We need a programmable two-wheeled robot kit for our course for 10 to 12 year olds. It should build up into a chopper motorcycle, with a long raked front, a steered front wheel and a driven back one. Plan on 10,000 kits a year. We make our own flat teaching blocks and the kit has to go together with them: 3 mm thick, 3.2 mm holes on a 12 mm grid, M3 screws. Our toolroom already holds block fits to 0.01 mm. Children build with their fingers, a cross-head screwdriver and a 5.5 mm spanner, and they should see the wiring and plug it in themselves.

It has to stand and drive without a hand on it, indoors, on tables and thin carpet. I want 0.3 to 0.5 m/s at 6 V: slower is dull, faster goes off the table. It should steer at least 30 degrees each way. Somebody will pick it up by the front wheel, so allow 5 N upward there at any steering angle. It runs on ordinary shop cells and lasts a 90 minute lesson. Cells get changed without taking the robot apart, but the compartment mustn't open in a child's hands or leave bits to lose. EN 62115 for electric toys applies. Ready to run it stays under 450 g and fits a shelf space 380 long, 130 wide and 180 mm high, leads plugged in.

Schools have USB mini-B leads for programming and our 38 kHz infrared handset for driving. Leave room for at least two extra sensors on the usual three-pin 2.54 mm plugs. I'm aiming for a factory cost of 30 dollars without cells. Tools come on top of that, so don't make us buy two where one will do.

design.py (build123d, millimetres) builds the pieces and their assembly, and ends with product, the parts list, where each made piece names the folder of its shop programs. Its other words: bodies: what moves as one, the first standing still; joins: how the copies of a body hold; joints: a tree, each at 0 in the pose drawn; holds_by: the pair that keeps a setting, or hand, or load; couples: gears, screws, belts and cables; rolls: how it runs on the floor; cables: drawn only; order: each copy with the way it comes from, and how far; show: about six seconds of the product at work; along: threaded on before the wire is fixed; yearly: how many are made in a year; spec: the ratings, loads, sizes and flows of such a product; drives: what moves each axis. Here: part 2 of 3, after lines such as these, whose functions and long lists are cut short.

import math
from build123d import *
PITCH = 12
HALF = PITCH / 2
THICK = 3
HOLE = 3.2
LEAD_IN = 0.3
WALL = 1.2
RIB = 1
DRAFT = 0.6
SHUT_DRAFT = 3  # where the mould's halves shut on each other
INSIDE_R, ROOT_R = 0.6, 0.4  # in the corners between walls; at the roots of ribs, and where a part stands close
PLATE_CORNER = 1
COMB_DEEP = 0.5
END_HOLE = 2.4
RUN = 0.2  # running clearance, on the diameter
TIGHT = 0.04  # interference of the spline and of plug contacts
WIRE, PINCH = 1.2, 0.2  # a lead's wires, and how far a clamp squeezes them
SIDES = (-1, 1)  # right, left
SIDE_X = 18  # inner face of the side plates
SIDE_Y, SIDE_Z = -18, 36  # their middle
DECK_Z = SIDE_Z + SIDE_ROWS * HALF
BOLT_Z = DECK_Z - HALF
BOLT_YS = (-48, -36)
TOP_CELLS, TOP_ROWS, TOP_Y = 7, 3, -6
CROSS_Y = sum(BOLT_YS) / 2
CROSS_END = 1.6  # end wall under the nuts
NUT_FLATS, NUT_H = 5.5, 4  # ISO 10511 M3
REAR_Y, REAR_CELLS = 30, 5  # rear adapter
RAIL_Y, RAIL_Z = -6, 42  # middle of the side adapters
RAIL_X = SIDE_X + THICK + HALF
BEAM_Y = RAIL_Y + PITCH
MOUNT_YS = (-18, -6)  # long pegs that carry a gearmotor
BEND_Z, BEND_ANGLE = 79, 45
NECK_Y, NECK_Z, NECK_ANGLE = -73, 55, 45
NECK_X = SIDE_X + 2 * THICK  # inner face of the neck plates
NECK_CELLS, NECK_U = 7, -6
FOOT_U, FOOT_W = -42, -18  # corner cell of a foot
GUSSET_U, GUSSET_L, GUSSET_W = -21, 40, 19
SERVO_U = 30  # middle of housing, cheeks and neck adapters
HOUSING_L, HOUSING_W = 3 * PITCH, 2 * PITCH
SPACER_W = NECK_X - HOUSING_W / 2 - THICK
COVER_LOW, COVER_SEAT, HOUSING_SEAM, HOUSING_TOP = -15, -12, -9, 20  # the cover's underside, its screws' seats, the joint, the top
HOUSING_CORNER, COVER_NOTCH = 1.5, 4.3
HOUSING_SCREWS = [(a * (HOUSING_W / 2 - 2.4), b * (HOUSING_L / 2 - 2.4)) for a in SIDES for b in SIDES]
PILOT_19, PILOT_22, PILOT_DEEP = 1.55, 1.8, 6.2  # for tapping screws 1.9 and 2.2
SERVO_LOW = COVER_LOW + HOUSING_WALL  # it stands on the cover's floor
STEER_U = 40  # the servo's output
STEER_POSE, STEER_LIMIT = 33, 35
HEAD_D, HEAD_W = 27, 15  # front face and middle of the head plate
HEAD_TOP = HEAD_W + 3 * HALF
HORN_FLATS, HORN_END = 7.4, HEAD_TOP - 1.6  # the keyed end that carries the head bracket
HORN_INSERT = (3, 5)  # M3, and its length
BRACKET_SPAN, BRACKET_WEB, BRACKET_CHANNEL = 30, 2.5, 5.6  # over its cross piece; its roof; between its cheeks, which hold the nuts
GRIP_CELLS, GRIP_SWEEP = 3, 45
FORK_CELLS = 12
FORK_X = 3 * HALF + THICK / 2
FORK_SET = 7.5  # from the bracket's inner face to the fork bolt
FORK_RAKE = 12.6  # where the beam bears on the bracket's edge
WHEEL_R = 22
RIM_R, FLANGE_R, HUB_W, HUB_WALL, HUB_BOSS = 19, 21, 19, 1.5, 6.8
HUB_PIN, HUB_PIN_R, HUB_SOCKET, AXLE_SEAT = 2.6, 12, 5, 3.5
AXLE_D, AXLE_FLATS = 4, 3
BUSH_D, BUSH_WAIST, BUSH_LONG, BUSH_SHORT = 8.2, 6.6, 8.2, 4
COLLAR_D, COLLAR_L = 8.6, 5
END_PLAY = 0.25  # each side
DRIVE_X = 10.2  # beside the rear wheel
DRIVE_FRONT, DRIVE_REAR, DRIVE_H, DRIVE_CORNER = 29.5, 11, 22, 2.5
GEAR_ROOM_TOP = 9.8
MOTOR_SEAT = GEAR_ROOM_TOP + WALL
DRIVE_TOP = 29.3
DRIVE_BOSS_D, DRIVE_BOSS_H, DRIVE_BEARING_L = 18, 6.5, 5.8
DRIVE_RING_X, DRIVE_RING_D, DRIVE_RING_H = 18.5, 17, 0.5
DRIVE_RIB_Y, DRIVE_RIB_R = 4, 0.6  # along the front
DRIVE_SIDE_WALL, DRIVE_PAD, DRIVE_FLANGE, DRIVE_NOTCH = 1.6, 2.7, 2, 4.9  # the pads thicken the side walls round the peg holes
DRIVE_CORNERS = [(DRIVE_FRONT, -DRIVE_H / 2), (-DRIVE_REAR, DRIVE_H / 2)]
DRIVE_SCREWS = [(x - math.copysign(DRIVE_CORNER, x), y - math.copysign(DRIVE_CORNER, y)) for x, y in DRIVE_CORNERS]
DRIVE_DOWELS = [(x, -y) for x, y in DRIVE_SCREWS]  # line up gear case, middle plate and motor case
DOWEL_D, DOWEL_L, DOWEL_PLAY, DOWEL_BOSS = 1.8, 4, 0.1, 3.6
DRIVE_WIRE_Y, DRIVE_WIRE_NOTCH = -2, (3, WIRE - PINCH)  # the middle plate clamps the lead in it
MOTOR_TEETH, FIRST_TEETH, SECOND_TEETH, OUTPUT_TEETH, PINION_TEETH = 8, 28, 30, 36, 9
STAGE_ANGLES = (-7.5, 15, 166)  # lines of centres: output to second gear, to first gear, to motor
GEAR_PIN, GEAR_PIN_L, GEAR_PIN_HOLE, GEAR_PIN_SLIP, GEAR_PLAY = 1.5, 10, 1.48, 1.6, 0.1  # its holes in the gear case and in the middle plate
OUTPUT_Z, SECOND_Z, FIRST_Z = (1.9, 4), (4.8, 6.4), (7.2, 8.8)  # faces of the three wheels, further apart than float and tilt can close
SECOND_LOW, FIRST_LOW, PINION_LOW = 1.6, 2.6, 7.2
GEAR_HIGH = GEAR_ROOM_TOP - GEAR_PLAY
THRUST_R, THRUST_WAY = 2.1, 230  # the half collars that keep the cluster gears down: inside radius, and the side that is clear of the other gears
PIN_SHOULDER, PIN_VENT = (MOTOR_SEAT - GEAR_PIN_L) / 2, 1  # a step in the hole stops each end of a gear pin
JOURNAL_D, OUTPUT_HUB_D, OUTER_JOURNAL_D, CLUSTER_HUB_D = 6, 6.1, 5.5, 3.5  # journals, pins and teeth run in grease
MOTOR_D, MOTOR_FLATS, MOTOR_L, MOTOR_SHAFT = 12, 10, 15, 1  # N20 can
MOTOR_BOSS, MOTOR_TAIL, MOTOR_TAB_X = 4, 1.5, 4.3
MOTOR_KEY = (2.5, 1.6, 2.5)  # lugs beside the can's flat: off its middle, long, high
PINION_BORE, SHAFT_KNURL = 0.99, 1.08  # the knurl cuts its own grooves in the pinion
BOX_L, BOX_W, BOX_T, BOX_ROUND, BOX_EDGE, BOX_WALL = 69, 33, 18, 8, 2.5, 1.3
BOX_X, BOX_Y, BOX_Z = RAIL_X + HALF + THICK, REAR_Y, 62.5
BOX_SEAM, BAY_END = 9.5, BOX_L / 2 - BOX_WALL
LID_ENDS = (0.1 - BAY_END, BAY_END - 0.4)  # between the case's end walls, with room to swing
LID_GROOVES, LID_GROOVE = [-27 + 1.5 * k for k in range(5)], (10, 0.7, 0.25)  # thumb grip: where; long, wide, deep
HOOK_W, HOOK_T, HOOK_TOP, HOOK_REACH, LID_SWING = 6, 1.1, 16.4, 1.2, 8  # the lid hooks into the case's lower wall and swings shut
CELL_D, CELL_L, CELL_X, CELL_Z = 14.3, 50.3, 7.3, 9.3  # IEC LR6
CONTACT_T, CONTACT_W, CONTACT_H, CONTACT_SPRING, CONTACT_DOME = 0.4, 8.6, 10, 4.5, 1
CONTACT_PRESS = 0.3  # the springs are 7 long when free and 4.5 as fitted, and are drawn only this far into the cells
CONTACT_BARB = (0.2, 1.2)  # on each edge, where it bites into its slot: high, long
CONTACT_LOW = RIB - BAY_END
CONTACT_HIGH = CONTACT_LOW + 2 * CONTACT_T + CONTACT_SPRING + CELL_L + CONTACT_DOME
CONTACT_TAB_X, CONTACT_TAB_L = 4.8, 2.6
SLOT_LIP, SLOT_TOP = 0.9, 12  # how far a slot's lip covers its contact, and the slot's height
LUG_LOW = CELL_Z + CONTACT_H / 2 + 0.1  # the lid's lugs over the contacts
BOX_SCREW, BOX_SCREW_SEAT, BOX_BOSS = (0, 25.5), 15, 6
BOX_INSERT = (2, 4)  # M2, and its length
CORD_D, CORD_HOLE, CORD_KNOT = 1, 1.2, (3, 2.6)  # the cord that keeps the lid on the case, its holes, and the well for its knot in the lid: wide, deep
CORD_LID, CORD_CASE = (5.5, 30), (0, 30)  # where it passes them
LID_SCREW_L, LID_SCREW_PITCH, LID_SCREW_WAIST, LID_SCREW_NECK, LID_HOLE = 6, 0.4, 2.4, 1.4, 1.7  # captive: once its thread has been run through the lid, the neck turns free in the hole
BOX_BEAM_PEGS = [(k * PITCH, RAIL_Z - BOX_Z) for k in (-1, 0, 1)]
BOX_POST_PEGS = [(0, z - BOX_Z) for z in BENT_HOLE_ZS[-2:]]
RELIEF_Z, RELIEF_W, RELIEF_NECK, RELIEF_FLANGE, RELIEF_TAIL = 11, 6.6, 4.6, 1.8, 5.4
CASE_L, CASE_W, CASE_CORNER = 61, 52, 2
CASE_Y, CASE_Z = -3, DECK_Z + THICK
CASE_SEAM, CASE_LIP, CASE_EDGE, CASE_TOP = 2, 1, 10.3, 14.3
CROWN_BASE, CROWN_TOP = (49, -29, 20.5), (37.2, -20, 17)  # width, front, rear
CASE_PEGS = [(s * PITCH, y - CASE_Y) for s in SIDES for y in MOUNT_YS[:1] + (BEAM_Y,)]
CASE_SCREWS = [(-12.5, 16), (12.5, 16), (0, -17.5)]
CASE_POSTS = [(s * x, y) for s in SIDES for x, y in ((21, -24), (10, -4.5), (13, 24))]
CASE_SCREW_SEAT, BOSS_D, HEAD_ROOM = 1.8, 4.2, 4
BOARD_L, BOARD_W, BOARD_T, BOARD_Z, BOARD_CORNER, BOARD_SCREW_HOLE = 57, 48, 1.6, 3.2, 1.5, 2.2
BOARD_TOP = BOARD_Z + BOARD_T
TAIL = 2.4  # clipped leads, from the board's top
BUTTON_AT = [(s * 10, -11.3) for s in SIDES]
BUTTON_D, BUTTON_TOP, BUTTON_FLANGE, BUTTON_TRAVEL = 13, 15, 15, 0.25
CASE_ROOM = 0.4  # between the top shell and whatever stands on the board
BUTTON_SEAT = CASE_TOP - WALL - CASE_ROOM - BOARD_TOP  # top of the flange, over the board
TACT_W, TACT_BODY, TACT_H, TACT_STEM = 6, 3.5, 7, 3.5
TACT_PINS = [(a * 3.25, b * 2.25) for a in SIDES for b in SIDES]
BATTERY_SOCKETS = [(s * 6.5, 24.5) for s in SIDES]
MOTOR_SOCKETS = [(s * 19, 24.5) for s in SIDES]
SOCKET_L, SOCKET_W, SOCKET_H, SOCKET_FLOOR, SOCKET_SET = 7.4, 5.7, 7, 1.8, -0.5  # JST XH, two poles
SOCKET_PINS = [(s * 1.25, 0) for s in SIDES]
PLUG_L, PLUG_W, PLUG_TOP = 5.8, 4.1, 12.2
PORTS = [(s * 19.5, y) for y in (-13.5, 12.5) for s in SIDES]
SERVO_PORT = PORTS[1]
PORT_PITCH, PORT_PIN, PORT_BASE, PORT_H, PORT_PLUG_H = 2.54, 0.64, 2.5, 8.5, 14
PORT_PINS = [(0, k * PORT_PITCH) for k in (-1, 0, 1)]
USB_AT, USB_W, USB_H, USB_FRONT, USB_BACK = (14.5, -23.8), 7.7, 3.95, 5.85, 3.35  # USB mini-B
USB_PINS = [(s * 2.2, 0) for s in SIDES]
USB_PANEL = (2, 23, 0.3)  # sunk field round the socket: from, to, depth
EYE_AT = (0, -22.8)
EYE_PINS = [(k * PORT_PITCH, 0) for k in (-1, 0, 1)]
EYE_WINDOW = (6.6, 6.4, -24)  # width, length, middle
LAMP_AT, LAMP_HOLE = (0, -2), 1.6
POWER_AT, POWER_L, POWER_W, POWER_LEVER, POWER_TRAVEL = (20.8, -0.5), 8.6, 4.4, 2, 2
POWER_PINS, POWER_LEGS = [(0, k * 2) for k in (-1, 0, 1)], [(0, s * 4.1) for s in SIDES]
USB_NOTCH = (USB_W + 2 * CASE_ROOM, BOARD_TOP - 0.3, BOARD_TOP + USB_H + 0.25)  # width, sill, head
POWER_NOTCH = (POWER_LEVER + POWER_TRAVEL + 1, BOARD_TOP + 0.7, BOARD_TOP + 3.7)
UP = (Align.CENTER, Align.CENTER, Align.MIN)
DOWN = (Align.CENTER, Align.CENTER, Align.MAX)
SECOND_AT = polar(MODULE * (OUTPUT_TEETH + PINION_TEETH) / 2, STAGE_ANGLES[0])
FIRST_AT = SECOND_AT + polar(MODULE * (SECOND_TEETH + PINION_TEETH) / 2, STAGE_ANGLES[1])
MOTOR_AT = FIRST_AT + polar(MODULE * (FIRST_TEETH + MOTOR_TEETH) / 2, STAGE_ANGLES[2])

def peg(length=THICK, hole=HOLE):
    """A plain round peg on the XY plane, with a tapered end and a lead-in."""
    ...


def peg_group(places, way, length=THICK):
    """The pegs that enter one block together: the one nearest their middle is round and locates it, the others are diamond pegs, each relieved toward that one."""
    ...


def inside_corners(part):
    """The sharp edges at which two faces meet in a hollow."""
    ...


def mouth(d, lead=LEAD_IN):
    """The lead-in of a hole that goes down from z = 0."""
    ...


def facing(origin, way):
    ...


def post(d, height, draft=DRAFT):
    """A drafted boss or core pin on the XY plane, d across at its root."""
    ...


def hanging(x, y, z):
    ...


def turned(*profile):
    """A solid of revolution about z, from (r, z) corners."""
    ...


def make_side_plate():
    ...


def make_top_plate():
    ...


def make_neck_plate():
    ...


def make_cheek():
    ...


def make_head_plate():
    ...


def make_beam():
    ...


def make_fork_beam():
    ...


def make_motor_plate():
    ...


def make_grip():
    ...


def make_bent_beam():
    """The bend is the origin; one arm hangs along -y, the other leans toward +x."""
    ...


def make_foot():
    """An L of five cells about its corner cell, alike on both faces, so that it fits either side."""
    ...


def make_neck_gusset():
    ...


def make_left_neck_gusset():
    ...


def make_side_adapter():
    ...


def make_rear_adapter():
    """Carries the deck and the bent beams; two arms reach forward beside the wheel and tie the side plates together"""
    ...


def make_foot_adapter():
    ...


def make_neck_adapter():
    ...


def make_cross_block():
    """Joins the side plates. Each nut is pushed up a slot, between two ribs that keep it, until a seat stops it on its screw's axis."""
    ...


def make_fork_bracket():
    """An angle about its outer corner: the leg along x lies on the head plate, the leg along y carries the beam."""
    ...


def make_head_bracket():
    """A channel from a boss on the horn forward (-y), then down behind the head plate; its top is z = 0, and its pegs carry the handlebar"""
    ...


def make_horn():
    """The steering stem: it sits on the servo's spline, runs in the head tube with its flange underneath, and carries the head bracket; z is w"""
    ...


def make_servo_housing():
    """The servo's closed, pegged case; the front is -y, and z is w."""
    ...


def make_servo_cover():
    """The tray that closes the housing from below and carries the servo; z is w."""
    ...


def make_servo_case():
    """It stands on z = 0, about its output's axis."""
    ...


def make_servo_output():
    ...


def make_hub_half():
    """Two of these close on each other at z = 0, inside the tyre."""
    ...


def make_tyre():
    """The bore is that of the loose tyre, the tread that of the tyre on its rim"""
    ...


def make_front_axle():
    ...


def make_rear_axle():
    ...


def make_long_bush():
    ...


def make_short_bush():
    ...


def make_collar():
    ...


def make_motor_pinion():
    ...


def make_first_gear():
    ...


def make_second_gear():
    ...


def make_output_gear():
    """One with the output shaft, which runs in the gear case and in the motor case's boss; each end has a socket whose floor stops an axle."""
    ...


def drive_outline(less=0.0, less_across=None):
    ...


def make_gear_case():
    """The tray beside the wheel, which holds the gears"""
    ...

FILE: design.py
def make_middle_plate():
    """Centres and keys the motor, slips over the dowels and the gear pins' outer ends, and keeps the cluster gears down"""
    off, long, high = MOTOR_KEY
    with BuildPart() as plate:
        with BuildSketch(Plane.XY.offset(GEAR_ROOM_TOP)):
            add(drive_outline())
            Circle(OUTPUT_HUB_D / 2 + LEAD_IN, mode=Mode.SUBTRACT)
            with Locations(SECOND_AT, FIRST_AT):
                Circle(PIN_VENT / 2, mode=Mode.SUBTRACT)
            with Locations(MOTOR_AT):
                Circle((MOTOR_BOSS + RUN / 2) / 2, mode=Mode.SUBTRACT)
            with Locations(*DRIVE_SCREWS):
                Circle(END_HOLE / 2, mode=Mode.SUBTRACT)
            with Locations(*DRIVE_DOWELS):
                Circle((DOWEL_D + DOWEL_PLAY) / 2, mode=Mode.SUBTRACT)
        extrude(amount=WALL)
        with Locations(*[hanging(at.X, at.Y, GEAR_ROOM_TOP) for at in (SECOND_AT, FIRST_AT)]):
            Cylinder(GEAR_PIN_SLIP / 2, WALL - PIN_SHOULDER, align=DOWN, mode=Mode.SUBTRACT)
            add(mouth(GEAR_PIN_SLIP, RUN), mode=Mode.SUBTRACT)
        for at, (_, face) in ((SECOND_AT, SECOND_Z), (FIRST_AT, FIRST_Z)):
            with BuildSketch(Plane.XY.offset(GEAR_ROOM_TOP)):
                with Locations(Location(at, THRUST_WAY)):
                    Circle(THRUST_R + RIB)
                    Circle(THRUST_R, mode=Mode.SUBTRACT)
                    Rectangle(HALF, PITCH, align=(Align.MAX, Align.CENTER), mode=Mode.SUBTRACT)
            extrude(amount=face + GEAR_PLAY - GEAR_ROOM_TOP, taper=DRAFT)
        with Locations(*[(MOTOR_AT.X + s * off, MOTOR_AT.Y - (MOTOR_FLATS + WALL + DOWEL_PLAY) / 2, MOTOR_SEAT) for s in SIDES]):
            Box(long, WALL, high, align=UP)
        chamfer(plate.edges().group_by(Axis.Z)[-1].group_by(Axis.Y)[-1], LEAD_IN)
    return plate.part


def make_motor_case():
    """The outer half, with the round boss in which the output shaft's end runs."""
    ceiling, boss_top, peg_z = DRIVE_TOP - WALL, DRIVE_TOP + DRIVE_BOSS_H, RAIL_X - DRIVE_X
    with BuildPart() as case:
        with BuildSketch(Plane.XY.offset(MOTOR_SEAT)):
            add(drive_outline())
            with Locations(*[(DRIVE_FRONT, s * DRIVE_RIB_Y) for s in SIDES]):
                Circle(DRIVE_RIB_R)
        extrude(amount=DRIVE_TOP - MOTOR_SEAT, taper=DRAFT)
        with Locations((0, 0, DRIVE_TOP)):
            add(post(DRIVE_BOSS_D, DRIVE_BOSS_H))
        fillet(case.faces().sort_by(Axis.Z)[-1].edges(), 0.8)
        with BuildSketch(Plane.XY.offset(DRIVE_TOP)):
            with Locations((DRIVE_RING_X, 0)):
                Circle(DRIVE_RING_D / 2)
                Circle(DRIVE_RING_D / 2 - RIB, mode=Mode.SUBTRACT)
        extrude(amount=DRIVE_RING_H)
        with BuildSketch(Plane.XY.offset(MOTOR_SEAT)) as room:
            add(drive_outline(WALL, DRIVE_SIDE_WALL))
            with Locations(*DRIVE_CORNERS):
                RectangleRounded(2 * (DRIVE_NOTCH + WALL), 2 * (DRIVE_NOTCH + WALL), DRIVE_CORNER + WALL, mode=Mode.SUBTRACT)
            with Locations(*DRIVE_DOWELS):
                Circle(DOWEL_BOSS / 2 + RUN, mode=Mode.SUBTRACT)
        extrude(room.sketch, ceiling - MOTOR_SEAT, taper=DRAFT, mode=Mode.SUBTRACT)
        fillet([edge for edge in inside_corners(case.part) if edge.center().Z < ceiling + RUN and edge.center().X < DRIVE_FRONT - RIB], INSIDE_R)
        with Locations((0, 0, ceiling)):
            add(post(DRIVE_BOSS_D - 2 * WALL, DRIVE_BOSS_H), mode=Mode.SUBTRACT)
        with Locations(hanging(0, 0, boss_top - WALL)):
            add(post(OUTER_JOURNAL_D + RUN + 2 * HUB_WALL, DRIVE_BEARING_L - WALL))
        fillet(inside_corners(case.part).group_by(Axis.Z)[-1], INSIDE_R)
        with Locations(hanging(0, 0, boss_top - WALL)):
            add(post(OUTER_JOURNAL_D + RUN, DRIVE_BEARING_L, -DRAFT), mode=Mode.SUBTRACT)
        with Locations((0, 0, boss_top)):
            Cylinder(AXLE_D / 2 + RUN, WALL, align=DOWN, mode=Mode.SUBTRACT)
        with BuildSketch(Plane.XY.offset(DRIVE_TOP + DRIVE_RING_H)) as notches:  # for the screw heads
            with Locations(*DRIVE_CORNERS):
                RectangleRounded(2 * DRIVE_NOTCH, 2 * DRIVE_NOTCH, DRIVE_CORNER - 0.2)
        extrude(notches.sketch, MOTOR_SEAT + DRIVE_FLANGE - DRIVE_TOP - DRIVE_RING_H, taper=DRAFT, mode=Mode.SUBTRACT)
        with Locations(*[(x, y, MOTOR_SEAT) for x, y in DRIVE_SCREWS]):
            Cylinder(END_HOLE / 2, DRIVE_FLANGE, align=UP, mode=Mode.SUBTRACT)
        with Locations(*[(x, y, MOTOR_SEAT) for x, y in DRIVE_DOWELS]):
            Cylinder((DOWEL_D + DOWEL_PLAY) / 2, DOWEL_L, align=UP, mode=Mode.SUBTRACT)
            add(post(DOWEL_D, PITCH), mode=Mode.SUBTRACT)
        with BuildPart(mode=Mode.PRIVATE) as cradle:  # a pad on each side for the peg holes, and a rib: the can's flats lie between one pad and the rib
            with BuildSketch(Plane.XY.offset(ceiling)):
                with Locations(*[(-sum(MOUNT_YS) / 2, s * (DRIVE_H - DRIVE_PAD - RIB / 2) / 2) for s in SIDES]):
                    Rectangle(PITCH + HALF, DRIVE_PAD - RIB / 2)
            extrude(amount=peg_z - HALF / 2 - RIB - ceiling, taper=DRAFT)
            with BuildSketch(Plane.XY.offset(ceiling)):
                with Locations((MOTOR_AT.X, MOTOR_AT.Y - (MOTOR_FLATS + WALL) / 2)):
                    Rectangle(HALF, WALL)
            extrude(amount=-HALF, taper=DRAFT)
            chamfer([e for e in cradle.edges().filter_by(Axis.X) if e.center().Z < ceiling - RIB and abs(e.center().Y - MOTOR_AT.Y) < (MOTOR_FLATS + RIB) / 2], RIB / 2)
        add(cradle.part)
        fillet([edge for edge in inside_corners(case.part) if abs(edge.center().Z - ceiling) < RUN / 4 and edge.length > RIB], ROOT_R)
        with Locations((MOTOR_AT.X, MOTOR_AT.Y, ceiling)):
            Cylinder(MOTOR_BOSS / 2, ceiling - MOTOR_SEAT - MOTOR_L - MOTOR_TAIL, align=DOWN)
        with Locations(*[facing((-y, s * DRIVE_H / 2, peg_z), (0, s, 0)) for s in SIDES for y in MOUNT_YS]):
            Cylinder(HOLE / 2, 2 * THICK, mode=Mode.SUBTRACT)
            add(mouth(HOLE), mode=Mode.SUBTRACT)
        with Locations((-DRIVE_REAR, DRIVE_WIRE_Y, MOTOR_SEAT)):
            Box(3 * WALL, *DRIVE_WIRE_NOTCH, align=UP, mode=Mode.SUBTRACT)
    return case.part


def make_motor():
    """Brushed motor, N20 size; its face is z = 0 and its shaft points to -z."""
    with BuildPart() as motor:
        with BuildSketch():
            Circle(MOTOR_D / 2)
            Rectangle(MOTOR_D, MOTOR_FLATS, mode=Mode.INTERSECT)
        extrude(amount=MOTOR_L)
        Cylinder(MOTOR_BOSS / 2, 0.9, align=DOWN)
        Cylinder(MOTOR_SHAFT / 2 + 0.02, 2 * THICK, mode=Mode.SUBTRACT)
        with Locations((0, 0, MOTOR_L)):
            Cylinder(MOTOR_BOSS / 2, MOTOR_TAIL, align=UP)
            with Locations(*[(s * MOTOR_TAB_X, 0) for s in SIDES]):
                Box(0.3, 1.5, MOTOR_TAIL, align=UP)
    return motor.part


def make_motor_shaft():
    with BuildPart() as shaft:
        with Locations((0, 0, THICK - 0.05)):
            Cylinder(MOTOR_SHAFT / 2, MOTOR_SEAT - PINION_LOW + THICK - 0.05, align=DOWN)
        with BuildSketch(Plane.XY.offset(GEAR_HIGH - MOTOR_SEAT)):
            with PolarLocations(SHAFT_KNURL / 2 - 0.1, 6):
                Circle(0.1)
        extrude(amount=PINION_LOW + LEAD_IN - GEAR_HIGH)
    return shaft.part


def make_capacitor():
    """100 nF, its leads bent to the motor's terminals."""
    reach, lead = 3.4, 0.4
    with BuildPart() as capacitor:
        with Locations((0, reach)):
            Box(3.8, 2.2, 1.2)
            Box(2 * MOTOR_TAB_X + lead, lead, lead)
        with Locations(*[(s * MOTOR_TAB_X, (reach + 0.75) / 2) for s in SIDES]):
            Box(lead, reach - 0.75, lead)
    return capacitor.part


# ---------------------------------------------------------------- battery box

def box_form(less):
    """The box's outside, or what lies less inside it."""
    with BuildPart() as form:
        with BuildSketch(Plane.XY.offset(BOX_SEAM)) as seam:
            Rectangle(BOX_W - 2 * less, BOX_L - 2 * less)
        extrude(amount=BOX_T - less - BOX_SEAM, taper=DRAFT)
        extrude(seam.sketch, less - BOX_SEAM, taper=DRAFT)
        fillet(form.faces().sort_by(Axis.Z)[-1].edges().filter_by(Axis.Y), BOX_ROUND - less)
        fillet(form.faces().sort_by(Axis.Z)[0].edges().filter_by(Axis.Y), BOX_EDGE - less)
    return form.part


def contact_slots():
    """On the case's floor: a rib behind each contact, and at each of its edges a cheek with a lip in front"""
    outer, inner, wall = CELL_X + CONTACT_W / 2, CELL_X - CONTACT_W / 2, BAY_END + RUN
    with BuildSketch() as slots:
        for back, way in ((CONTACT_LOW, -1), (CONTACT_HIGH, 1)):
            front, behind = back - way * CONTACT_T, wall - abs(back)
            for s in SIDES:
                with Locations((s * CELL_X, back + way * (behind - RUN / 2) / 2)):
                    Rectangle(BOX_WALL, behind + RUN / 2)
                with Locations((s * (outer + BOX_WALL / 2), (front + way * wall) / 2)):
                    Rectangle(BOX_WALL, behind + CONTACT_T)
                with Locations((s * (outer + (BOX_WALL - SLOT_LIP) / 2), front - way * BOX_WALL / 2)):
                    Rectangle(BOX_WALL + SLOT_LIP, BOX_WALL)
        with Locations((0, CONTACT_HIGH - CONTACT_T)):
            Rectangle(2 * (inner + SLOT_LIP), BOX_WALL, align=(Align.CENTER, Align.MAX))
            Rectangle(2 * inner, BOX_SCREW[1] - CONTACT_HIGH + CONTACT_T, align=(Align.CENTER, Align.MIN))
    return slots.sketch


def make_battery_case():
    """The tray that stays on the robot: pegs outside, cells, contacts and lead inside."""
    (size, long), boss_top = BOX_INSERT, BOX_SCREW_SEAT - WALL
    with BuildPart() as case:
        add(box_form(0))
        add(box_form(BOX_WALL), mode=Mode.SUBTRACT)
        with BuildSketch(Plane.XY.offset(BOX_SEAM)):
            Rectangle(2 * BOX_W, 2 * BAY_END)
        extrude(amount=BOX_T - BOX_SEAM, taper=-DRAFT, mode=Mode.SUBTRACT)
        extrude(Pos(0, 0, BOX_WALL) * contact_slots(), SLOT_TOP - BOX_WALL, dir=(0, 0, 1), taper=DRAFT)
        corners = inside_corners(case.part)  # a contact's own slot stays square
        fillet([edge for edge in corners if edge.center().Z < BOX_WALL + RUN and edge.length > SLOT_LIP + RUN / 4]
               + [edge for edge in corners if edge.center().Z > BOX_WALL + RUN and abs(edge.center().Y) > BAY_END - RUN and edge.length > HALF], ROOT_R)
        with Locations(*[(s * CELL_X, y, BOX_WALL) for s in SIDES for y in (CONTACT_LOW, CONTACT_HIGH)]):  # ledges on which the contacts stop
            Box(RIB, 2 * RIB, CELL_Z - CONTACT_H / 2 - BOX_WALL, align=UP)
        with Locations((*BOX_SCREW, BOX_WALL)):
            add(post(BOX_BOSS - RUN, boss_top - BOX_WALL))
        with Locations(hanging(*BOX_SCREW, boss_top)):
            Cylinder((size + 1) / 2, long + RIB, align=UP, mode=Mode.SUBTRACT)
            add(post(size + 1 - RUN, boss_top), mode=Mode.SUBTRACT)
        add(relief_slot(), mode=Mode.SUBTRACT)
        add(hook_window(), mode=Mode.SUBTRACT)
        with Locations(CORD_CASE):
            Cylinder(CORD_HOLE / 2, 3 * BOX_WALL, mode=Mode.SUBTRACT)
        with Locations(*[hanging(x, y, 0) for x, y in BOX_BEAM_PEGS]):
            add(peg())
        with Locations(*[hanging(x, y, 0) for x, y in BOX_POST_PEGS]):  # stand-offs for the bent beam
            add(post(HUB_SOCKET, THICK))
            add(peg(2 * THICK))
        with Locations(*[hanging(x, y, BOX_WALL) for x, y in BOX_POST_PEGS]):
            add(post(HUB_PIN, THICK), mode=Mode.SUBTRACT)
    return case.part


def hook_window():
    """Through the case's lower wall, for the lid's hook"""
    with BuildPart() as window:
        with Locations((0, -BOX_L / 2, HOOK_TOP + RUN / 4)):
            Box(HOOK_W + RUN, 2 * (BOX_WALL + RUN), HOOK_T + 2 * RUN, align=DOWN)
    return window.part


def relief_slot():
    """In the case's top wall, a little narrower than the strain relief's neck."""
    seat = (RELIEF_NECK - PINCH) / 2
    with BuildPart() as slot:
        with BuildSketch(Plane.XZ.offset(RUN - BAY_END)):
            Polygon((-seat, RELIEF_Z), (seat, RELIEF_Z), (seat + RUN, BOX_T), (-seat - RUN, BOX_T), align=None)
            with Locations((0, RELIEF_Z)):
                Circle(seat)
        extrude(amount=-THICK)
    return slot.part


def make_battery_lid():
    """The rounded outer side: a hook at its lower end, a captive screw at the upper."""
    low, high = LID_ENDS
    with BuildPart() as lid:
        add(box_form(0))
        add(box_form(BOX_WALL), mode=Mode.SUBTRACT)
        with Locations((0, (low + high) / 2, BOX_SEAM)):
            Box(2 * BOX_W, high - low, BOX_T, align=UP, mode=Mode.INTERSECT)
        with BuildSketch(Plane.YZ):  # the hook, whose root keeps the lower contact down
            with Locations((low, LUG_LOW)):
                Rectangle(RIB + CONTACT_T, BOX_T - RIB - LUG_LOW, align=Align.MIN)
            with Locations((low, HOOK_TOP)):
                Rectangle(HOOK_REACH, HOOK_T, align=Align.MAX)
        extrude(amount=HOOK_W / 2, both=True)
        with Locations(*[(s * CELL_X, CONTACT_HIGH - CONTACT_T / 2, LUG_LOW) for s in SIDES]):  # lugs over the upper contacts
            Box(THICK, RIB, BOX_T - RIB - LUG_LOW, align=UP)
        with BuildSketch(Plane.YZ):  # the tongue that fills the strain relief's slot and centres the lid
            with Locations((BOX_L / 2 - RUN / 2, BOX_T)):
                Rectangle(BOX_L / 2 - high, BOX_WALL, align=Align.MAX)
                Rectangle(WALL - RUN / 2, BOX_T - RELIEF_Z - RELIEF_NECK / 2 - RUN / 2, align=Align.MAX)
        extrude(amount=(RELIEF_NECK - PINCH) / 2, both=True)
        with Locations((*BOX_SCREW, BOX_T)):
            Cylinder(BOX_BOSS / 2, BOX_T - BOX_SCREW_SEAT + WALL, align=DOWN)
            Cylinder((HEAD_ROOM + RUN) / 2, BOX_T - BOX_SCREW_SEAT, align=DOWN, mode=Mode.SUBTRACT)
            Cylinder(LID_HOLE / 2, HALF, align=DOWN, mode=Mode.SUBTRACT)
        knot_w, knot_deep = CORD_KNOT
        with Locations((*CORD_LID, BOX_T)):  # the well for the cord's knot
            Cylinder(knot_w / 2 + RIB, knot_deep + WALL, align=DOWN)
            Cylinder(knot_w / 2, knot_deep, align=DOWN, mode=Mode.SUBTRACT)
            Cylinder(CORD_HOLE / 2, HALF, align=DOWN, mode=Mode.SUBTRACT)
        with Locations(*[(0, y, BOX_T) for y in LID_GROOVES]):
            Box(*LID_GROOVE, align=DOWN, mode=Mode.SUBTRACT)
    return lid.part


def relief_bore():
    """Grips the two wires that lie side by side along x"""
    with BuildSketch() as bore:
        SlotOverall(2 * WIRE - PINCH, WIRE - PINCH)
    return bore.sketch


def make_strain_relief():
    """The box's outer face is z = 0."""
    neck, out, ribs = RELIEF_NECK / 2, RELIEF_W / 2, 3
    step, inner = RELIEF_TAIL / ribs, -BOX_WALL - 0.15
    tail = [(r, RELIEF_FLANGE + step * (k + f)) for k in range(ribs) for r, f in ((neck - 0.25, 0.1), (neck - 0.25, 0.35), (neck + 0.1, 0.5), (neck + 0.1, 0.95))]
    with BuildPart() as relief:
        with BuildSketch():
            RectangleRounded(RELIEF_W, RELIEF_W, HOUSING_CORNER)
        extrude(amount=RELIEF_FLANGE)
        chamfer(relief.faces().sort_by(Axis.Z)[-1].edges(), LEAD_IN)
        add(turned((0, inner - RIB), (out, inner - RIB), (out, inner), (neck, inner), (neck, RELIEF_FLANGE), *tail, (0, tail[-1][1])))
        extrude(relief_bore(), PITCH, both=True, mode=Mode.SUBTRACT)
    return relief.part


def make_cell():
    return turned((0, 0), (CELL_D / 2 - 0.4, 0), (CELL_D / 2, 0.5), (CELL_D / 2, CELL_L - 1.7), (CELL_D / 2 - 0.4, CELL_L - 1.2),
                  (2.55, CELL_L - 1.2), (2.55, CELL_L), (0, CELL_L))


def contact(poles, tab=0):
    """A barbed plate on z = 0 for AA cells; poles: (x, "+" for a dome or "-" for a conical spring); tab: the x of its solder tab.

    The spring's wire is drawn as a hollow cone"""
    edge, (high, long) = max(x for x, _ in poles) + CONTACT_W / 2, CONTACT_BARB
    with BuildPart() as plate:
        with BuildSketch():
            Rectangle(2 * edge, CONTACT_H)
            for s in SIDES:
                Polygon(*[(s * edge, -long), (s * (edge + high), 0), (s * edge, 0)][::s], align=None)
        extrude(amount=CONTACT_T)
        for x, pole in poles:
            with Locations((x, 0, CONTACT_T)):
                if pole == "+":
                    Cone(2.5, 1.6, CONTACT_DOME, align=UP)
                else:
                    Cone(3.3, 2.2, CONTACT_SPRING + CONTACT_PRESS, align=UP)
                    Cone(2.8, 1.7, CONTACT_SPRING + CONTACT_PRESS, align=UP, mode=Mode.SUBTRACT)
        if tab:
            with Locations((tab, RELIEF_Z - CELL_Z)):
                Box(CONTACT_T, 2, CONTACT_TAB_L, align=DOWN)
    return plate.part


def make_bridge_contact():
    return contact([(-CELL_X, "-"), (CELL_X, "+")])


def make_plus_contact():
    return contact([(0, "+")], CONTACT_TAB_X - CELL_X)


def make_minus_contact():
    return contact([(0, "-")], CELL_X - CONTACT_TAB_X)


# ---------------------------------------------------------------- controller

def case_form(less):
    """The top shell's outside, or what lies less inside it."""
    with BuildPart() as form:
        with BuildSketch(Plane.XY.offset(CASE_SEAM)):
            RectangleRounded(CASE_W - 2 * less, CASE_L - 2 * less, CASE_CORNER - less)
        extrude(amount=CASE_EDGE - less - CASE_SEAM, taper=DRAFT)
        for z, (width, front, rear) in ((CASE_EDGE, CROWN_BASE), (CASE_TOP, CROWN_TOP)):
            with BuildSketch(Plane.XY.offset(z - less)):
                with Locations((0, (front + rear) / 2)):
                    Rectangle(width - 0.8 * less, rear - front - 0.8 * less)
        loft(ruled=True)
    return form.part


def wall_notches(less=0.0, depth=3 * WALL):
    """Where the USB socket and the power lever pass the wall: (place, length along x, length along y, sill, head)."""
    return [((USB_AT[0], (WALL - CASE_L) / 2), USB_NOTCH[0] - less, depth, *USB_NOTCH[1:]),
            (((CASE_W - WALL) / 2, POWER_AT[1]), depth, POWER_NOTCH[0] - less, *POWER_NOTCH[1:])]


def make_controller_top():
    panel_from, panel_to, panel_deep = USB_PANEL
    with BuildPart() as top:
        add(case_form(0))
        fillet(top.edges().filter_by_position(Axis.Z, CASE_EDGE - 0.01, CASE_EDGE + 0.01).filter_by(
            lambda e: abs(e.center().X) > CROWN_BASE[0] / 2 + 0.5 or abs(e.center().Y) > CASE_L / 2 - 0.5), 0.6)
        add(case_form(WALL), mode=Mode.SUBTRACT)
        with BuildPart(mode=Mode.PRIVATE) as bosses:
            with Locations(*[hanging(x, y, CASE_TOP) for x, y in CASE_SCREWS]):
                add(post(BOSS_D, CASE_TOP - BOARD_TOP))
            add(case_form(WALL / 2), mode=Mode.INTERSECT)
        add(bosses.part)
        with Locations(*[(x, y, BOARD_TOP) for x, y in CASE_SCREWS]):
            add(post(PILOT_19, PILOT_DEEP + RIB), mode=Mode.SUBTRACT)
        with BuildSketch(Plane.XY.offset(BOARD_TOP)):
            with Locations(*BUTTON_AT):
                Circle(BUTTON_D / 2 + CASE_ROOM)
            with Locations(*[(x, y + SOCKET_SET) for x, y in BATTERY_SOCKETS + MOTOR_SOCKETS]):
                Rectangle(SOCKET_L + 2 * CASE_ROOM, SOCKET_W + 2 * CASE_ROOM)
            with Locations(*PORTS):
                Rectangle(PORT_PITCH + 2 * CASE_ROOM, 3 * PORT_PITCH + 2 * CASE_ROOM)
            with Locations((EYE_AT[0], EYE_WINDOW[2])):
                RectangleRounded(*EYE_WINDOW[:2], PLATE_CORNER)
            with Locations(LAMP_AT):
                Circle(LAMP_HOLE / 2)
        extrude(amount=CASE_TOP, mode=Mode.SUBTRACT)
        for at, along_x, along_y, _, head in wall_notches():
            with BuildSketch(Plane.XY.offset(CASE_SEAM)):
                with Locations(at):
                    Rectangle(along_x, along_y)
            extrude(amount=head - CASE_SEAM, taper=SHUT_DRAFT, mode=Mode.SUBTRACT)
        with BuildSketch(Plane.XY.offset(CASE_EDGE)):
            with Locations(((panel_from + panel_to) / 2, -CASE_L / 2)):
                Rectangle(panel_to - panel_from, 2 * panel_deep + 0.1)
        extrude(amount=CASE_SEAM - CASE_EDGE, taper=DRAFT, mode=Mode.SUBTRACT)
    return top.part


def make_controller_base():
    lip = WALL + 0.1
    with BuildPart() as base:
        with BuildSketch():
            RectangleRounded(CASE_W, CASE_L, CASE_CORNER)
        extrude(amount=CASE_SEAM)
        with BuildSketch(Plane.XY.offset(CASE_SEAM)):
            RectangleRounded(CASE_W - 2 * lip, CASE_L - 2 * lip, CASE_CORNER - lip)
        extrude(amount=CASE_LIP)
        with BuildSketch(Plane.XY.offset(WALL)):
            RectangleRounded(CASE_W - 2 * (lip + RIB), CASE_L - 2 * (lip + RIB), PLATE_CORNER)
        extrude(amount=CASE_SEAM + CASE_LIP, mode=Mode.SUBTRACT)
        for at, along_x, along_y, sill, _ in wall_notches(2 * RUN, WALL):
            with BuildSketch(Plane.XY.offset(CASE_SEAM)):
                with Locations(at):
                    Rectangle(along_x, along_y)
            extrude(amount=sill - CASE_SEAM, taper=DRAFT)
        with Locations(*CASE_POSTS):
            Cylinder(WALL, BOARD_Z, align=UP)
        with Locations(*CASE_SCREWS):
            Cylinder(HEAD_ROOM / 2 + RIB, BOARD_Z, align=UP)
            Cylinder(HEAD_ROOM / 2, CASE_SCREW_SEAT, align=UP, mode=Mode.SUBTRACT)
            Cylinder(BOARD_SCREW_HOLE / 2, BOARD_Z, align=UP, mode=Mode.SUBTRACT)
        add(peg_group(CASE_PEGS, (0, 0, -1)))
    return base.part


def make_button():
    """The board's top is z = 0; the cap rests on the switch's stem, and its flange keeps it under the top shell."""
    top = BUTTON_TOP - BOARD_TOP
    with BuildPart() as button:
        with Locations((0, 0, BUTTON_SEAT)):
            Cylinder(BUTTON_D / 2, top - BUTTON_SEAT, align=UP)
            Cylinder(BUTTON_FLANGE / 2, RIB, align=DOWN)
        fillet(button.edges().sort_by(Axis.Z)[-1], 0.5)
        with Locations((0, 0, top - WALL)):
            Cylinder(BUTTON_D / 2 - WALL, THICK, align=DOWN, mode=Mode.SUBTRACT)
        with Locations(hanging(0, 0, top - WALL)):
            add(post(TACT_STEM + 2 * RIB, top - WALL - TACT_H + 2))
        with Locations((0, 0, TACT_H)):
            Cylinder((TACT_STEM + RUN) / 2, THICK, align=DOWN, mode=Mode.SUBTRACT)
    return button.part


def board_holes():
    """(x, y, d) of every hole for a screw or a lead."""
    groups = [(CASE_SCREWS, [(0, 0)], BOARD_SCREW_HOLE), (BUTTON_AT, TACT_PINS, 1.1), (BATTERY_SOCKETS + MOTOR_SOCKETS, SOCKET_PINS, 1), (PORTS, PORT_PINS, 1),
              ([USB_AT], USB_PINS, 1), ([EYE_AT], EYE_PINS, 0.9), ([POWER_AT], POWER_PINS, 0.9), ([POWER_AT], POWER_LEGS, 1.5)]
    return [(x + a, y + b, d) for places, pins, d in groups for x, y in places for a, b in pins]


def make_board():
    with BuildPart() as board:
        with BuildSketch():
            RectangleRounded(BOARD_W, BOARD_L, BOARD_CORNER)
            for x, y, d in board_holes():
                with Locations((x, y)):
                    Circle(d / 2, mode=Mode.SUBTRACT)
        extrude(amount=BOARD_T)
    return board.part


def pins(places, low=-TAIL, high=0.5, size=PORT_PIN):
    with BuildPart() as leads:
        with Locations(*[(x, y, low) for x, y in places]):
            Box(size, size, high - low, align=UP)
    return leads.part


def make_tact_switch():
    with BuildPart() as body:
        Box(TACT_W, TACT_W, TACT_BODY, align=UP)
        add(pins(TACT_PINS, high=1.3))
        with Locations((0, 0, TACT_BODY - 0.8 - BUTTON_TRAVEL)):
            Cylinder(TACT_STEM / 2 + 0.05, THICK, align=UP, mode=Mode.SUBTRACT)
    return body.part


def make_tact_stem():
    with BuildPart() as stem:
        with Locations((0, 0, TACT_H)):
            Cylinder(TACT_STEM / 2, TACT_H - TACT_BODY + 0.8, align=DOWN)
        chamfer(stem.edges().sort_by(Axis.Z)[-1], 0.15)
    return stem.part


def make_power_switch():
    with BuildPart() as body:
        Box(POWER_W, POWER_L, POWER_W, align=UP)
        add(pins(POWER_PINS, size=0.5))
        add(pins(POWER_LEGS, size=0.4))
        with Locations((POWER_W / 2, 0, POWER_W / 2)):
            Box(2, POWER_LEVER + POWER_TRAVEL, POWER_LEVER + 0.1, mode=Mode.SUBTRACT)
    return body.part

def make_power_lever():
    with BuildPart() as lever:
        with Locations((POWER_W / 2 - 0.95, -POWER_TRAVEL / 2, POWER_W / 2)):
            Box(5, POWER_LEVER, POWER_LEVER, align=(Align.MIN, Align.CENTER, Align.CENTER))
    return lever.part


def plug_section():
    """The plug's body with its key."""
    with BuildSketch() as section:
        with Locations((0, SOCKET_SET)):
            Rectangle(PLUG_L, PLUG_W)
            with Locations((0, -PLUG_W / 2)):
                Rectangle(RIB, 0.8)
    return section.sketch


def socket():
    with BuildPart() as body:
        with Locations((0, SOCKET_SET)):
            Box(SOCKET_L, SOCKET_W, SOCKET_H, align=UP)
        extrude(Pos(0, 0, SOCKET_FLOOR) * plug_section(), SOCKET_H, mode=Mode.SUBTRACT)
        add(pins(SOCKET_PINS, high=SOCKET_H - RIB))
    return body.part


def plug():
    with BuildPart() as body:
        extrude(Pos(0, 0, SOCKET_FLOOR) * plug_section(), PLUG_TOP - SOCKET_FLOOR)
        with Locations((0, SOCKET_SET, PLUG_TOP)):
            Box(SOCKET_L, PLUG_W, RIB, align=DOWN)
        add(pins(SOCKET_PINS, high=SOCKET_H - RIB, size=PORT_PIN - TIGHT), mode=Mode.SUBTRACT)
        add(pins(SOCKET_PINS, PLUG_TOP - 2, PLUG_TOP, 1.7), mode=Mode.SUBTRACT)
    return body.part


def make_port():
    with BuildPart() as header:
        Box(PORT_PITCH, 3 * PORT_PITCH, PORT_BASE, align=UP)
        add(pins(PORT_PINS, high=PORT_H))
    return header.part


def make_servo_plug():
    top = PORT_BASE + PORT_PLUG_H
    with BuildPart() as body:
        with Locations((0, 0, PORT_BASE)):
            Box(PORT_PITCH, 3 * PORT_PITCH, PORT_PLUG_H, align=UP)
        add(pins(PORT_PINS, high=PORT_H, size=PORT_PIN - TIGHT), mode=Mode.SUBTRACT)
        add(pins(PORT_PINS, top - 2, top, 1.7), mode=Mode.SUBTRACT)
    return body.part


def make_usb_socket():
    with BuildPart() as shell:
        with Locations((0, -USB_FRONT, 0)):
            Box(USB_W, USB_FRONT + USB_BACK, USB_H, align=(Align.CENTER, Align.MIN, Align.MIN))
        with BuildSketch(Plane.XZ.offset(USB_FRONT)):
            half = [(2.9, 0.4), (2.9, 1.5), (3.45, 2.1), (3.45, USB_H - 0.4)]
            Polygon(*half, *[(-x, z) for x, z in half[::-1]], align=None)
            with Locations((0, 2.3)):
                Rectangle(5, 1.1, mode=Mode.SUBTRACT)  # tongue
        extrude(amount=-HALF, mode=Mode.SUBTRACT)
        add(pins(USB_PINS, -1, 0.2, 0.6))
    return shell.part


def make_receiver():
    with BuildPart() as eye:
        with Locations((0, 0.2, 0)):
            Box(5.6, 2.6, 7, align=UP)
        with Locations((0, -1.1, 4.6)):
            Sphere(2.1)
        add(pins(EYE_PINS, size=0.45))
    return eye.part


# ---------------------------------------------------------------- standard parts

def pan_screw(d, length, head_d, head_h, point=False):
    """ISO 7045, or a tapping screw with its point."""
    tip = [(0, -length), (0.2, -length), (d / 2, 0.8 * d - length)] if point else [(0, -length), (0.38 * d, -length), (d / 2, 0.12 * d - length)]
    with BuildPart() as screw:
        Cylinder(head_d / 2, head_h, align=UP)
        fillet(screw.edges().sort_by(Axis.Z)[-1], 0.52 * head_h)
        add(turned(*tip, (d / 2, 0), (0, 0)))
        with BuildSketch(Plane.XY.offset(head_h)):
            Rectangle(0.55 * head_d, 0.13 * head_d)
            Rectangle(0.13 * head_d, 0.55 * head_d)
        extrude(amount=-0.65 * head_h, mode=Mode.SUBTRACT)
    return screw.part


def make_lock_nut():
    """ISO 10511 M3, with its nylon ring."""
    with BuildPart() as nut:
        with BuildSketch():
            RegularPolygon(NUT_FLATS / 2, 6, major_radius=False)
        extrude(amount=2.4)
        add(turned((0, 0), (2.7, 0), (3.3, 0.35), (3.3, 2.05), (2.7, 2.4), (0, 2.4)), mode=Mode.INTERSECT)
        add(turned((0, 2.4), (2.6, 2.4), (2.6, 3.6), (2.2, NUT_H), (0, NUT_H)))
        Cylinder(1.5, 10, mode=Mode.SUBTRACT)
    return nut.part


def make_lid_screw():
    """A captive M2 pan head screw, necked under its head."""
    with BuildPart() as screw:
        add(pan_screw(BOX_INSERT[0], LID_SCREW_L, 4, 1.6))
        add(turned((LID_SCREW_NECK / 2, 0), (BOX_INSERT[0], 0), (BOX_INSERT[0], -LID_SCREW_WAIST), (LID_SCREW_NECK / 2, -LID_SCREW_WAIST)), mode=Mode.SUBTRACT)
    return screw.part


def heat_set_insert(size, length):
    with BuildPart() as insert:
        Cylinder((size + 1) / 2, length, align=DOWN)
        Cylinder(size / 2, length, align=DOWN, mode=Mode.SUBTRACT)
    return insert.part


def make_gear_pin():
    with BuildPart() as pin:
        Cylinder(GEAR_PIN / 2, GEAR_PIN_L, align=UP)
        chamfer(pin.edges().filter_by(GeomType.CIRCLE), 0.15)
    return pin.part


# ---------------------------------------------------------------- where things stand

def upright(x, y, z, out=1):
    """A frame with z across the robot (out: to the left or the right) and y up."""
    return Plane((x, y, z), x_dir=(0, out, 0), z_dir=(out, 0, 0)).location


NECK = Pos(0, NECK_Y, NECK_Z) * Rot(-NECK_ANGLE, 0, 0)  # x, -u, w
HOUSING = NECK * Pos(0, -SERVO_U, 0)
SERVO = NECK * Pos(0, -STEER_U, SERVO_LOW) * Rot(0, 0, -90)
HEAD = NECK * Pos(0, -STEER_U, 0) * Rot(0, 0, -STEER_POSE)  # x, -d, w
FORK = HEAD * Pos(0, FORK_SET - HEAD_D, HEAD_W - PITCH) * Rot(-FORK_RAKE, 0, 0)  # the beams hang along -z from their bolts
FRONT_WHEEL = FORK * upright(0, 0, (1 - FORK_CELLS) * PITCH)
REAR_WHEEL = Plane((0, 0, WHEEL_R), x_dir=(0, -1, 0), z_dir=(1, 0, 0)).location
DRIVES = [Plane((s * DRIVE_X, 0, WHEEL_R), x_dir=(0, -1, 0), z_dir=(s, 0, 0)).location for s in SIDES]
MOTORS = [drive * Pos(MOTOR_AT.X, MOTOR_AT.Y, MOTOR_SEAT) for drive in DRIVES]
BOXES = [upright(s * BOX_X, BOX_Y, BOX_Z, s) for s in SIDES]
CASE = Pos(0, CASE_Y, CASE_Z)
ON_BOARD = CASE * Pos(0, 0, BOARD_TOP)
FLIP = Rot(180, 0, 0)


def on_neck(x, u, w=0, out=-1):
    """A frame with x along the neck and z across the robot."""
    return NECK * Plane((x, -u, w), x_dir=(0, -1, 0), z_dir=(out, 0, 0)).location


def on_head(x, d, w, way=-1):
    """A frame with x across the head and z forward (-1) or backward (1)."""
    return HEAD * Plane((x, -d, w), x_dir=(1, 0, 0), z_dir=(0, way, 0)).location


def meshed(turn, teeth, line, mate):
    """How far the mate is turned so that its gap meets a tooth of the gear, along that line of centres."""
    return line + 180 - (180 - (line - turn) * teeth) / mate


SECOND_TURN = meshed(0, OUTPUT_TEETH, STAGE_ANGLES[0], PINION_TEETH)
FIRST_TURN = meshed(SECOND_TURN, SECOND_TEETH, STAGE_ANGLES[1], PINION_TEETH)
MOTOR_TURN = meshed(FIRST_TURN, FIRST_TEETH, STAGE_ANGLES[2], MOTOR_TEETH)

if __name__ == "__main__":
    side_plate, neck_plate, cheek, motor_plate = make_side_plate(), make_neck_plate(), make_cheek(), make_motor_plate()
    beam, bent_beam, fork_beam, grip, foot, fork_bracket = make_beam(), make_bent_beam(), make_fork_beam(), make_grip(), make_foot(), make_fork_bracket()
    side_adapter, foot_adapter, neck_adapter = make_side_adapter(), make_foot_adapter(), make_neck_adapter()
    hub_half, tyre, long_bush, short_bush, collar = make_hub_half(), make_tyre(), make_long_bush(), make_short_bush(), make_collar()
    gear_case, middle_plate, motor_case, gear_pin = make_gear_case(), make_middle_plate(), make_motor_case(), make_gear_pin()
    output_gear, second_gear, first_gear, motor_pinion = make_output_gear(), make_second_gear(), make_first_gear(), make_motor_pinion()
    motor, motor_shaft, capacitor = make_motor(), make_motor_shaft(), make_capacitor()
    battery_case, battery_lid, relief, cell = make_battery_case(), make_battery_lid(), make_strain_relief(), make_cell()
    bridge_contact, plus_contact, minus_contact = make_bridge_contact(), make_plus_contact(), make_minus_contact()
    button, tact_switch, tact_stem, port, two_pole_socket, two_pole_plug = make_button(), make_tact_switch(), make_tact_stem(), make_port(), socket(), plug()
    block_screw, lock_nut = pan_screw(3, 10, 5.6, 2.4), make_lock_nut()
    lid_screw, box_insert = make_lid_screw(), heat_set_insert(*BOX_INSERT)
    case_screw, drive_screw = pan_screw(1.9, 9.5, 3.6, 1.6, True), pan_screw(2.2, 9.5, 4.2, 1.8, True)
    mid, slope = THICK / 2, math.tan(math.radians(DRAFT))
    contact_frame = lambda x, y, way: Plane((x, y, CELL_Z), x_dir=(-way, 0, 0), z_dir=(0, way, 0)).location

    assembly = Compound(children=[
        Pos(0, CROSS_Y, BOLT_Z) * make_cross_block(),  # Cross block-1
        *[upright(s * (SIDE_X + mid), SIDE_Y, SIDE_Z) * side_plate for s in SIDES],  # Side plate
        *[upright(s * (SIDE_X + THICK), y, BOLT_Z, s) * block_screw for s in SIDES for y in BOLT_YS],  # Body screw
        *[upright(s * (SIDE_X - CROSS_END - HALF * slope), y, BOLT_Z, -s) * Rot(0, 0, 90) * lock_nut for s in SIDES for y in BOLT_YS],  # Body nut
        Pos(0, TOP_Y, DECK_Z + mid) * Rot(0, 0, 90) * make_top_plate(),  # Top plate-1
        Pos(0, REAR_Y, BOLT_Z) * make_rear_adapter(),  # Rear adapter-1
        *[Plane((s * RAIL_X, RAIL_Y, RAIL_Z), x_dir=(0, 1, 0), z_dir=(0, 0, -1)).location * side_adapter for s in SIDES],  # Side adapter
        *[Pos(s * RAIL_X, sum(MOUNT_YS) / 2, RAIL_Z - HALF - mid) * Rot(0, 0, 90) * motor_plate for s in SIDES],  # Motor plate
        *[upright(s * (BOX_X - mid), BEAM_Y, RAIL_Z) * beam for s in SIDES],  # Beam
        HEAD * Pos(0, 0, HEAD_TOP + mid) * beam,  # Beam-3
        *[upright(s * (REAR_CELLS * HALF + mid), REAR_Y, BEND_Z) * bent_beam for s in SIDES],  # Bent beam

        on_neck(mid - NECK_X, GUSSET_U) * make_neck_gusset(),  # Neck gusset-1
        on_neck(NECK_X - mid, GUSSET_U) * make_left_neck_gusset(),  # Left neck gusset-1
        *[on_neck(s * (NECK_X + mid), NECK_U) * neck_plate for s in SIDES],  # Neck plate
        *[NECK * Plane((s * (NECK_X + THICK + HALF), -FOOT_U, 0), x_dir=(0, 0, 1), z_dir=(0, -1, 0)).location * foot_adapter for s in SIDES],  # Foot adapter
        *[on_neck(s * (NECK_X + THICK + PITCH + mid), FOOT_U, FOOT_W) * foot for s in SIDES],  # Foot
        *[HOUSING * Plane((s * (NECK_X - SPACER_W / 2), 0, 0), x_dir=(0, 0, 1), z_dir=(0, 1, 0)).location * neck_adapter for s in SIDES],  # Neck adapter
        *[on_neck(s * (HOUSING_W / 2 + mid), SERVO_U) * cheek for s in SIDES],  # Cheek
        HOUSING * make_servo_housing(),  # Servo housing-1
        HOUSING * make_servo_cover(),  # Servo cover-1
        *[HOUSING * hanging(x, y, COVER_SEAT) * case_screw for x, y in HOUSING_SCREWS],  # Cover screw
        SERVO * make_servo_case(),  # Servo case-1

        HEAD * Pos(0, 0, SERVO_LOW) * make_servo_output(),  # Servo output-1
        HEAD * make_horn(),  # Horn-1
        HEAD * Pos(0, 0, HORN_END) * heat_set_insert(*HORN_INSERT),  # Horn insert-1
        HEAD * Pos(0, 0, HEAD_TOP) * make_head_bracket(),  # Head bracket-1
        HEAD * Pos(0, 0, HEAD_TOP + THICK) * block_screw,  # Horn screw-1
        *[HEAD * Pos(s * 2 * PITCH, 0, HEAD_TOP - mid) * Rot(0, 0, 90 - s * GRIP_SWEEP) * Pos(PITCH, 0, 0) * grip for s in SIDES],  # Grip
        on_head(0, HEAD_D - mid, HEAD_W) * make_head_plate(),  # Head plate-1
        *[on_head(0, HEAD_D, HEAD_W + k * PITCH) * Rot(0, 0, 30) * block_screw for k in (0, 1)],  # Head screw
        *[on_head(0, HEAD_D - 2 * THICK + (HEAD_TOP - BRACKET_WEB - w) * slope, w, 1) * Rot(0, 0, 90) * lock_nut for w in (HEAD_W, HEAD_W + PITCH)],  # Head nut
        *[HEAD * Pos(s * (FORK_X + mid + THICK), -HEAD_D - THICK, HEAD_W - PITCH) * Rot(0, 90 + 90 * s, 0) * fork_bracket for s in SIDES],  # Fork bracket
        *[on_head(s * PITCH, HEAD_D - THICK + COMB_DEEP, HEAD_W - PITCH, 1) * block_screw for s in SIDES],  # Bracket screw
        *[on_head(s * PITCH, HEAD_D + THICK, HEAD_W - PITCH) * lock_nut for s in SIDES],  # Bracket nut
        *[FORK * Plane((s * FORK_X, 0, (1 - FORK_CELLS) * HALF), x_dir=(0, 0, -1), z_dir=(1, 0, 0)).location * fork_beam for s in SIDES],  # Fork beam
        *[FORK * upright(s * (FORK_X + mid + THICK), 0, 0, s) * block_screw for s in SIDES],  # Fork screw
        *[FORK * upright(s * (FORK_X - mid), 0, 0, -s) * Rot(0, 0, 90 + s * FORK_RAKE) * lock_nut for s in SIDES],  # Fork nut

        *[wheel * turn * hub_half for wheel in (FRONT_WHEEL, REAR_WHEEL) for turn in (FLIP, Location())],  # Hub half
        *[wheel * tyre for wheel in (FRONT_WHEEL, REAR_WHEEL)],  # Tyre
        FRONT_WHEEL * make_front_axle(),  # Front axle-1
        *[FRONT_WHEEL * Pos(0, 0, s * (HUB_W + BUSH_LONG) / 2) * long_bush for s in SIDES],  # Long bush
        *[FRONT_WHEEL * Pos(0, 0, s * (FORK_X + mid + END_PLAY + BUSH_SHORT / 2)) * short_bush for s in SIDES],  # Short bush
        *[FRONT_WHEEL * Pos(0, 0, s * (FORK_X + mid + END_PLAY + BUSH_SHORT + COLLAR_L / 2)) * collar for s in SIDES],  # Collar
        REAR_WHEEL * make_rear_axle(),  # Rear axle-1

        *[drive * gear_case for drive in DRIVES],  # Gear case
        *[drive * Pos(at.X, at.Y, PIN_SHOULDER) * gear_pin for drive in DRIVES for at in (SECOND_AT, FIRST_AT)],  # Gear pin
        *[drive * output_gear for drive in DRIVES],  # Output gear
        *[drive * Pos(SECOND_AT) * Rot(0, 0, SECOND_TURN) * second_gear for drive in DRIVES],  # Second gear
        *[drive * Pos(FIRST_AT) * Rot(0, 0, FIRST_TURN) * first_gear for drive in DRIVES],  # First gear
        *[drive * Pos(MOTOR_AT) * Rot(0, 0, MOTOR_TURN) * motor_pinion for drive in DRIVES],  # Motor pinion
        *[drive * middle_plate for drive in DRIVES],  # Middle plate
        *[place * motor for place in MOTORS],  # Motor
        *[place * motor_shaft for place in MOTORS],  # Motor shaft
        *[place * Pos(0, 0, MOTOR_L + MOTOR_TAIL / 2) * capacitor for place in MOTORS],  # Capacitor
        *[drive * motor_case for drive in DRIVES],  # Motor case
        *[drive * Pos(x, y, MOTOR_SEAT + DRIVE_FLANGE) * drive_screw for drive in DRIVES for x, y in DRIVE_SCREWS],  # Drive screw

        *[box * battery_case for box in BOXES],  # Battery case
        *[box * contact_frame(0, CONTACT_LOW, 1) * bridge_contact for box in BOXES],  # Bridge contact
        *[box * contact_frame(CELL_X, CONTACT_HIGH, -1) * plus_contact for box in BOXES],  # Plus contact
        *[box * contact_frame(-CELL_X, CONTACT_HIGH, -1) * minus_contact for box in BOXES],  # Minus contact
        *[box * place * cell for box in BOXES for place in (contact_frame(CELL_X, CONTACT_LOW + CONTACT_T + CONTACT_SPRING, 1), contact_frame(-CELL_X, CONTACT_HIGH - CONTACT_T - CONTACT_SPRING, -1))],  # Cell
        *[box * Pos(0, BOX_L / 2 - 0.05, RELIEF_Z) * Rot(-90, 0, 0) * relief for box in BOXES],  # Strain relief
        *[box * battery_lid for box in BOXES],  # Battery lid
        *[box * Pos(*BOX_SCREW, BOX_SCREW_SEAT - WALL) * box_insert for box in BOXES],  # Box insert
        *[box * Pos(*BOX_SCREW, BOX_SCREW_SEAT) * lid_screw for box in BOXES],  # Lid screw

        CASE * make_controller_base(),  # Controller base-1
        CASE * Pos(0, 0, BOARD_Z) * make_board(),  # Board-1
        *[ON_BOARD * Pos(at) * tact_switch for at in BUTTON_AT],  # Tact switch
        *[ON_BOARD * Pos(at) * tact_stem for at in BUTTON_AT],  # Tact stem
        *[ON_BOARD * Pos(at) * button for at in BUTTON_AT],  # Button
        ON_BOARD * Pos(POWER_AT) * make_power_switch(),  # Power switch-1
        ON_BOARD * Pos(POWER_AT) * make_power_lever(),  # Power lever-1
        ON_BOARD * Pos(USB_AT) * make_usb_socket(),  # USB socket-1
        ON_BOARD * Pos(EYE_AT) * make_receiver(),  # Receiver-1
        *[ON_BOARD * Pos(at) * port for at in PORTS],  # Port
        *[ON_BOARD * Pos(at) * two_pole_socket for at in BATTERY_SOCKETS],  # Battery socket
        *[ON_BOARD * Pos(at) * two_pole_socket for at in MOTOR_SOCKETS],  # Motor socket
        CASE * make_controller_top(),  # Controller top-1
        *[CASE * hanging(x, y, CASE_SCREW_SEAT) * case_screw for x, y in CASE_SCREWS],  # Case screw
        *[ON_BOARD * Pos(at) * two_pole_plug for at in BATTERY_SOCKETS],  # Battery plug
        *[ON_BOARD * Pos(at) * two_pole_plug for at in MOTOR_SOCKETS],  # Motor plug
        ON_BOARD * Pos(SERVO_PORT) * make_servo_plug(),  # Servo plug-1
    ])


# ---------------------------------------------------------------- the product

def spot(place, *at):
    return [round(v, 3) for v in (place * Pos(*(at or (0, 0, 0)))).position]


def way(place, *along):
    return [round(v, 5) for v in (place * Pos(*along)).position - place.position]


def copies(name, *numbers):
    return [f"{name}-{n}" for n in numbers or (1, 2)]


def moulded(name, material, finish, folder=None):
    return {name: {"folder": folder or name.lower().replace(" ", "_"), "material": material, "finish": finish}}


def bought(name, what, material, finish, grams, **more):
    return {name: {"bought": what, "material": material, "finish": finish, "grams": grams, **more}}


def put(names, side, travel):
    return {"put": [names] if isinstance(names, str) else names, "from": side, "travel": travel}


def lead(wires, route, across):
    """Wires that lie side by side along the route. wires: (colour, first points, last points), each point with its direction."""
    route = [Vector(*p) for p in route]
    ahead = [((b - p).normalized() + (p - a).normalized()).normalized() for a, p, b in zip(route, route[1:], route[2:])]
    beside, across = [], Vector(*across)
    for t in ahead:
        across = (across - t * across.dot(t)).normalized()
        beside.append(across)
    stop = lambda at, t: ["frame", [round(v, 2) for v in at], [round(v, 3) for v in t]]
    return [{"d": WIRE, "finish": f"{colour} plastic",
             "through": [stop(*p) for p in first]
             + [stop(p + b * WIRE * (k - (len(wires) - 1) / 2), t) for p, t, b in zip(route[1:], ahead, beside)]
             + [stop(*p) for p in last]} for k, (colour, first, last) in enumerate(wires)]


def passing(place, at, along):
    return spot(place, *at), way(place, *Vector(*along).normalized())


def into_plug(at, pin, top, down=-1):
    return [passing(ON_BOARD * Pos(at), (*pin, top + rise), (0, 0, down)) for rise in (-2, 1.5)[::down]]


def battery_lead(n, route):
    box, at = BOXES[n], BATTERY_SOCKETS[n]
    end = BOX_L / 2 + RELIEF_FLANGE + RELIEF_TAIL
    wires = [(colour, [passing(box, (s * CONTACT_TAB_X, CONTACT_HIGH + CONTACT_TAB_L, RELIEF_Z), (-3 * s, 1, 0)),
                       *[passing(box, (s * WIRE / 2, y, RELIEF_Z), (0, 1, 0)) for y in (BOX_L / 2 - THICK + RIB / 2, end)]],
              into_plug(at, pin, PLUG_TOP)) for colour, s, pin in zip(("#d42a40", "black"), (1, -1), SOCKET_PINS)]
    return lead(wires, [spot(box, 0, end, RELIEF_Z), *route, spot(ON_BOARD, *at, PLUG_TOP)], way(box, -1, 0, 0))
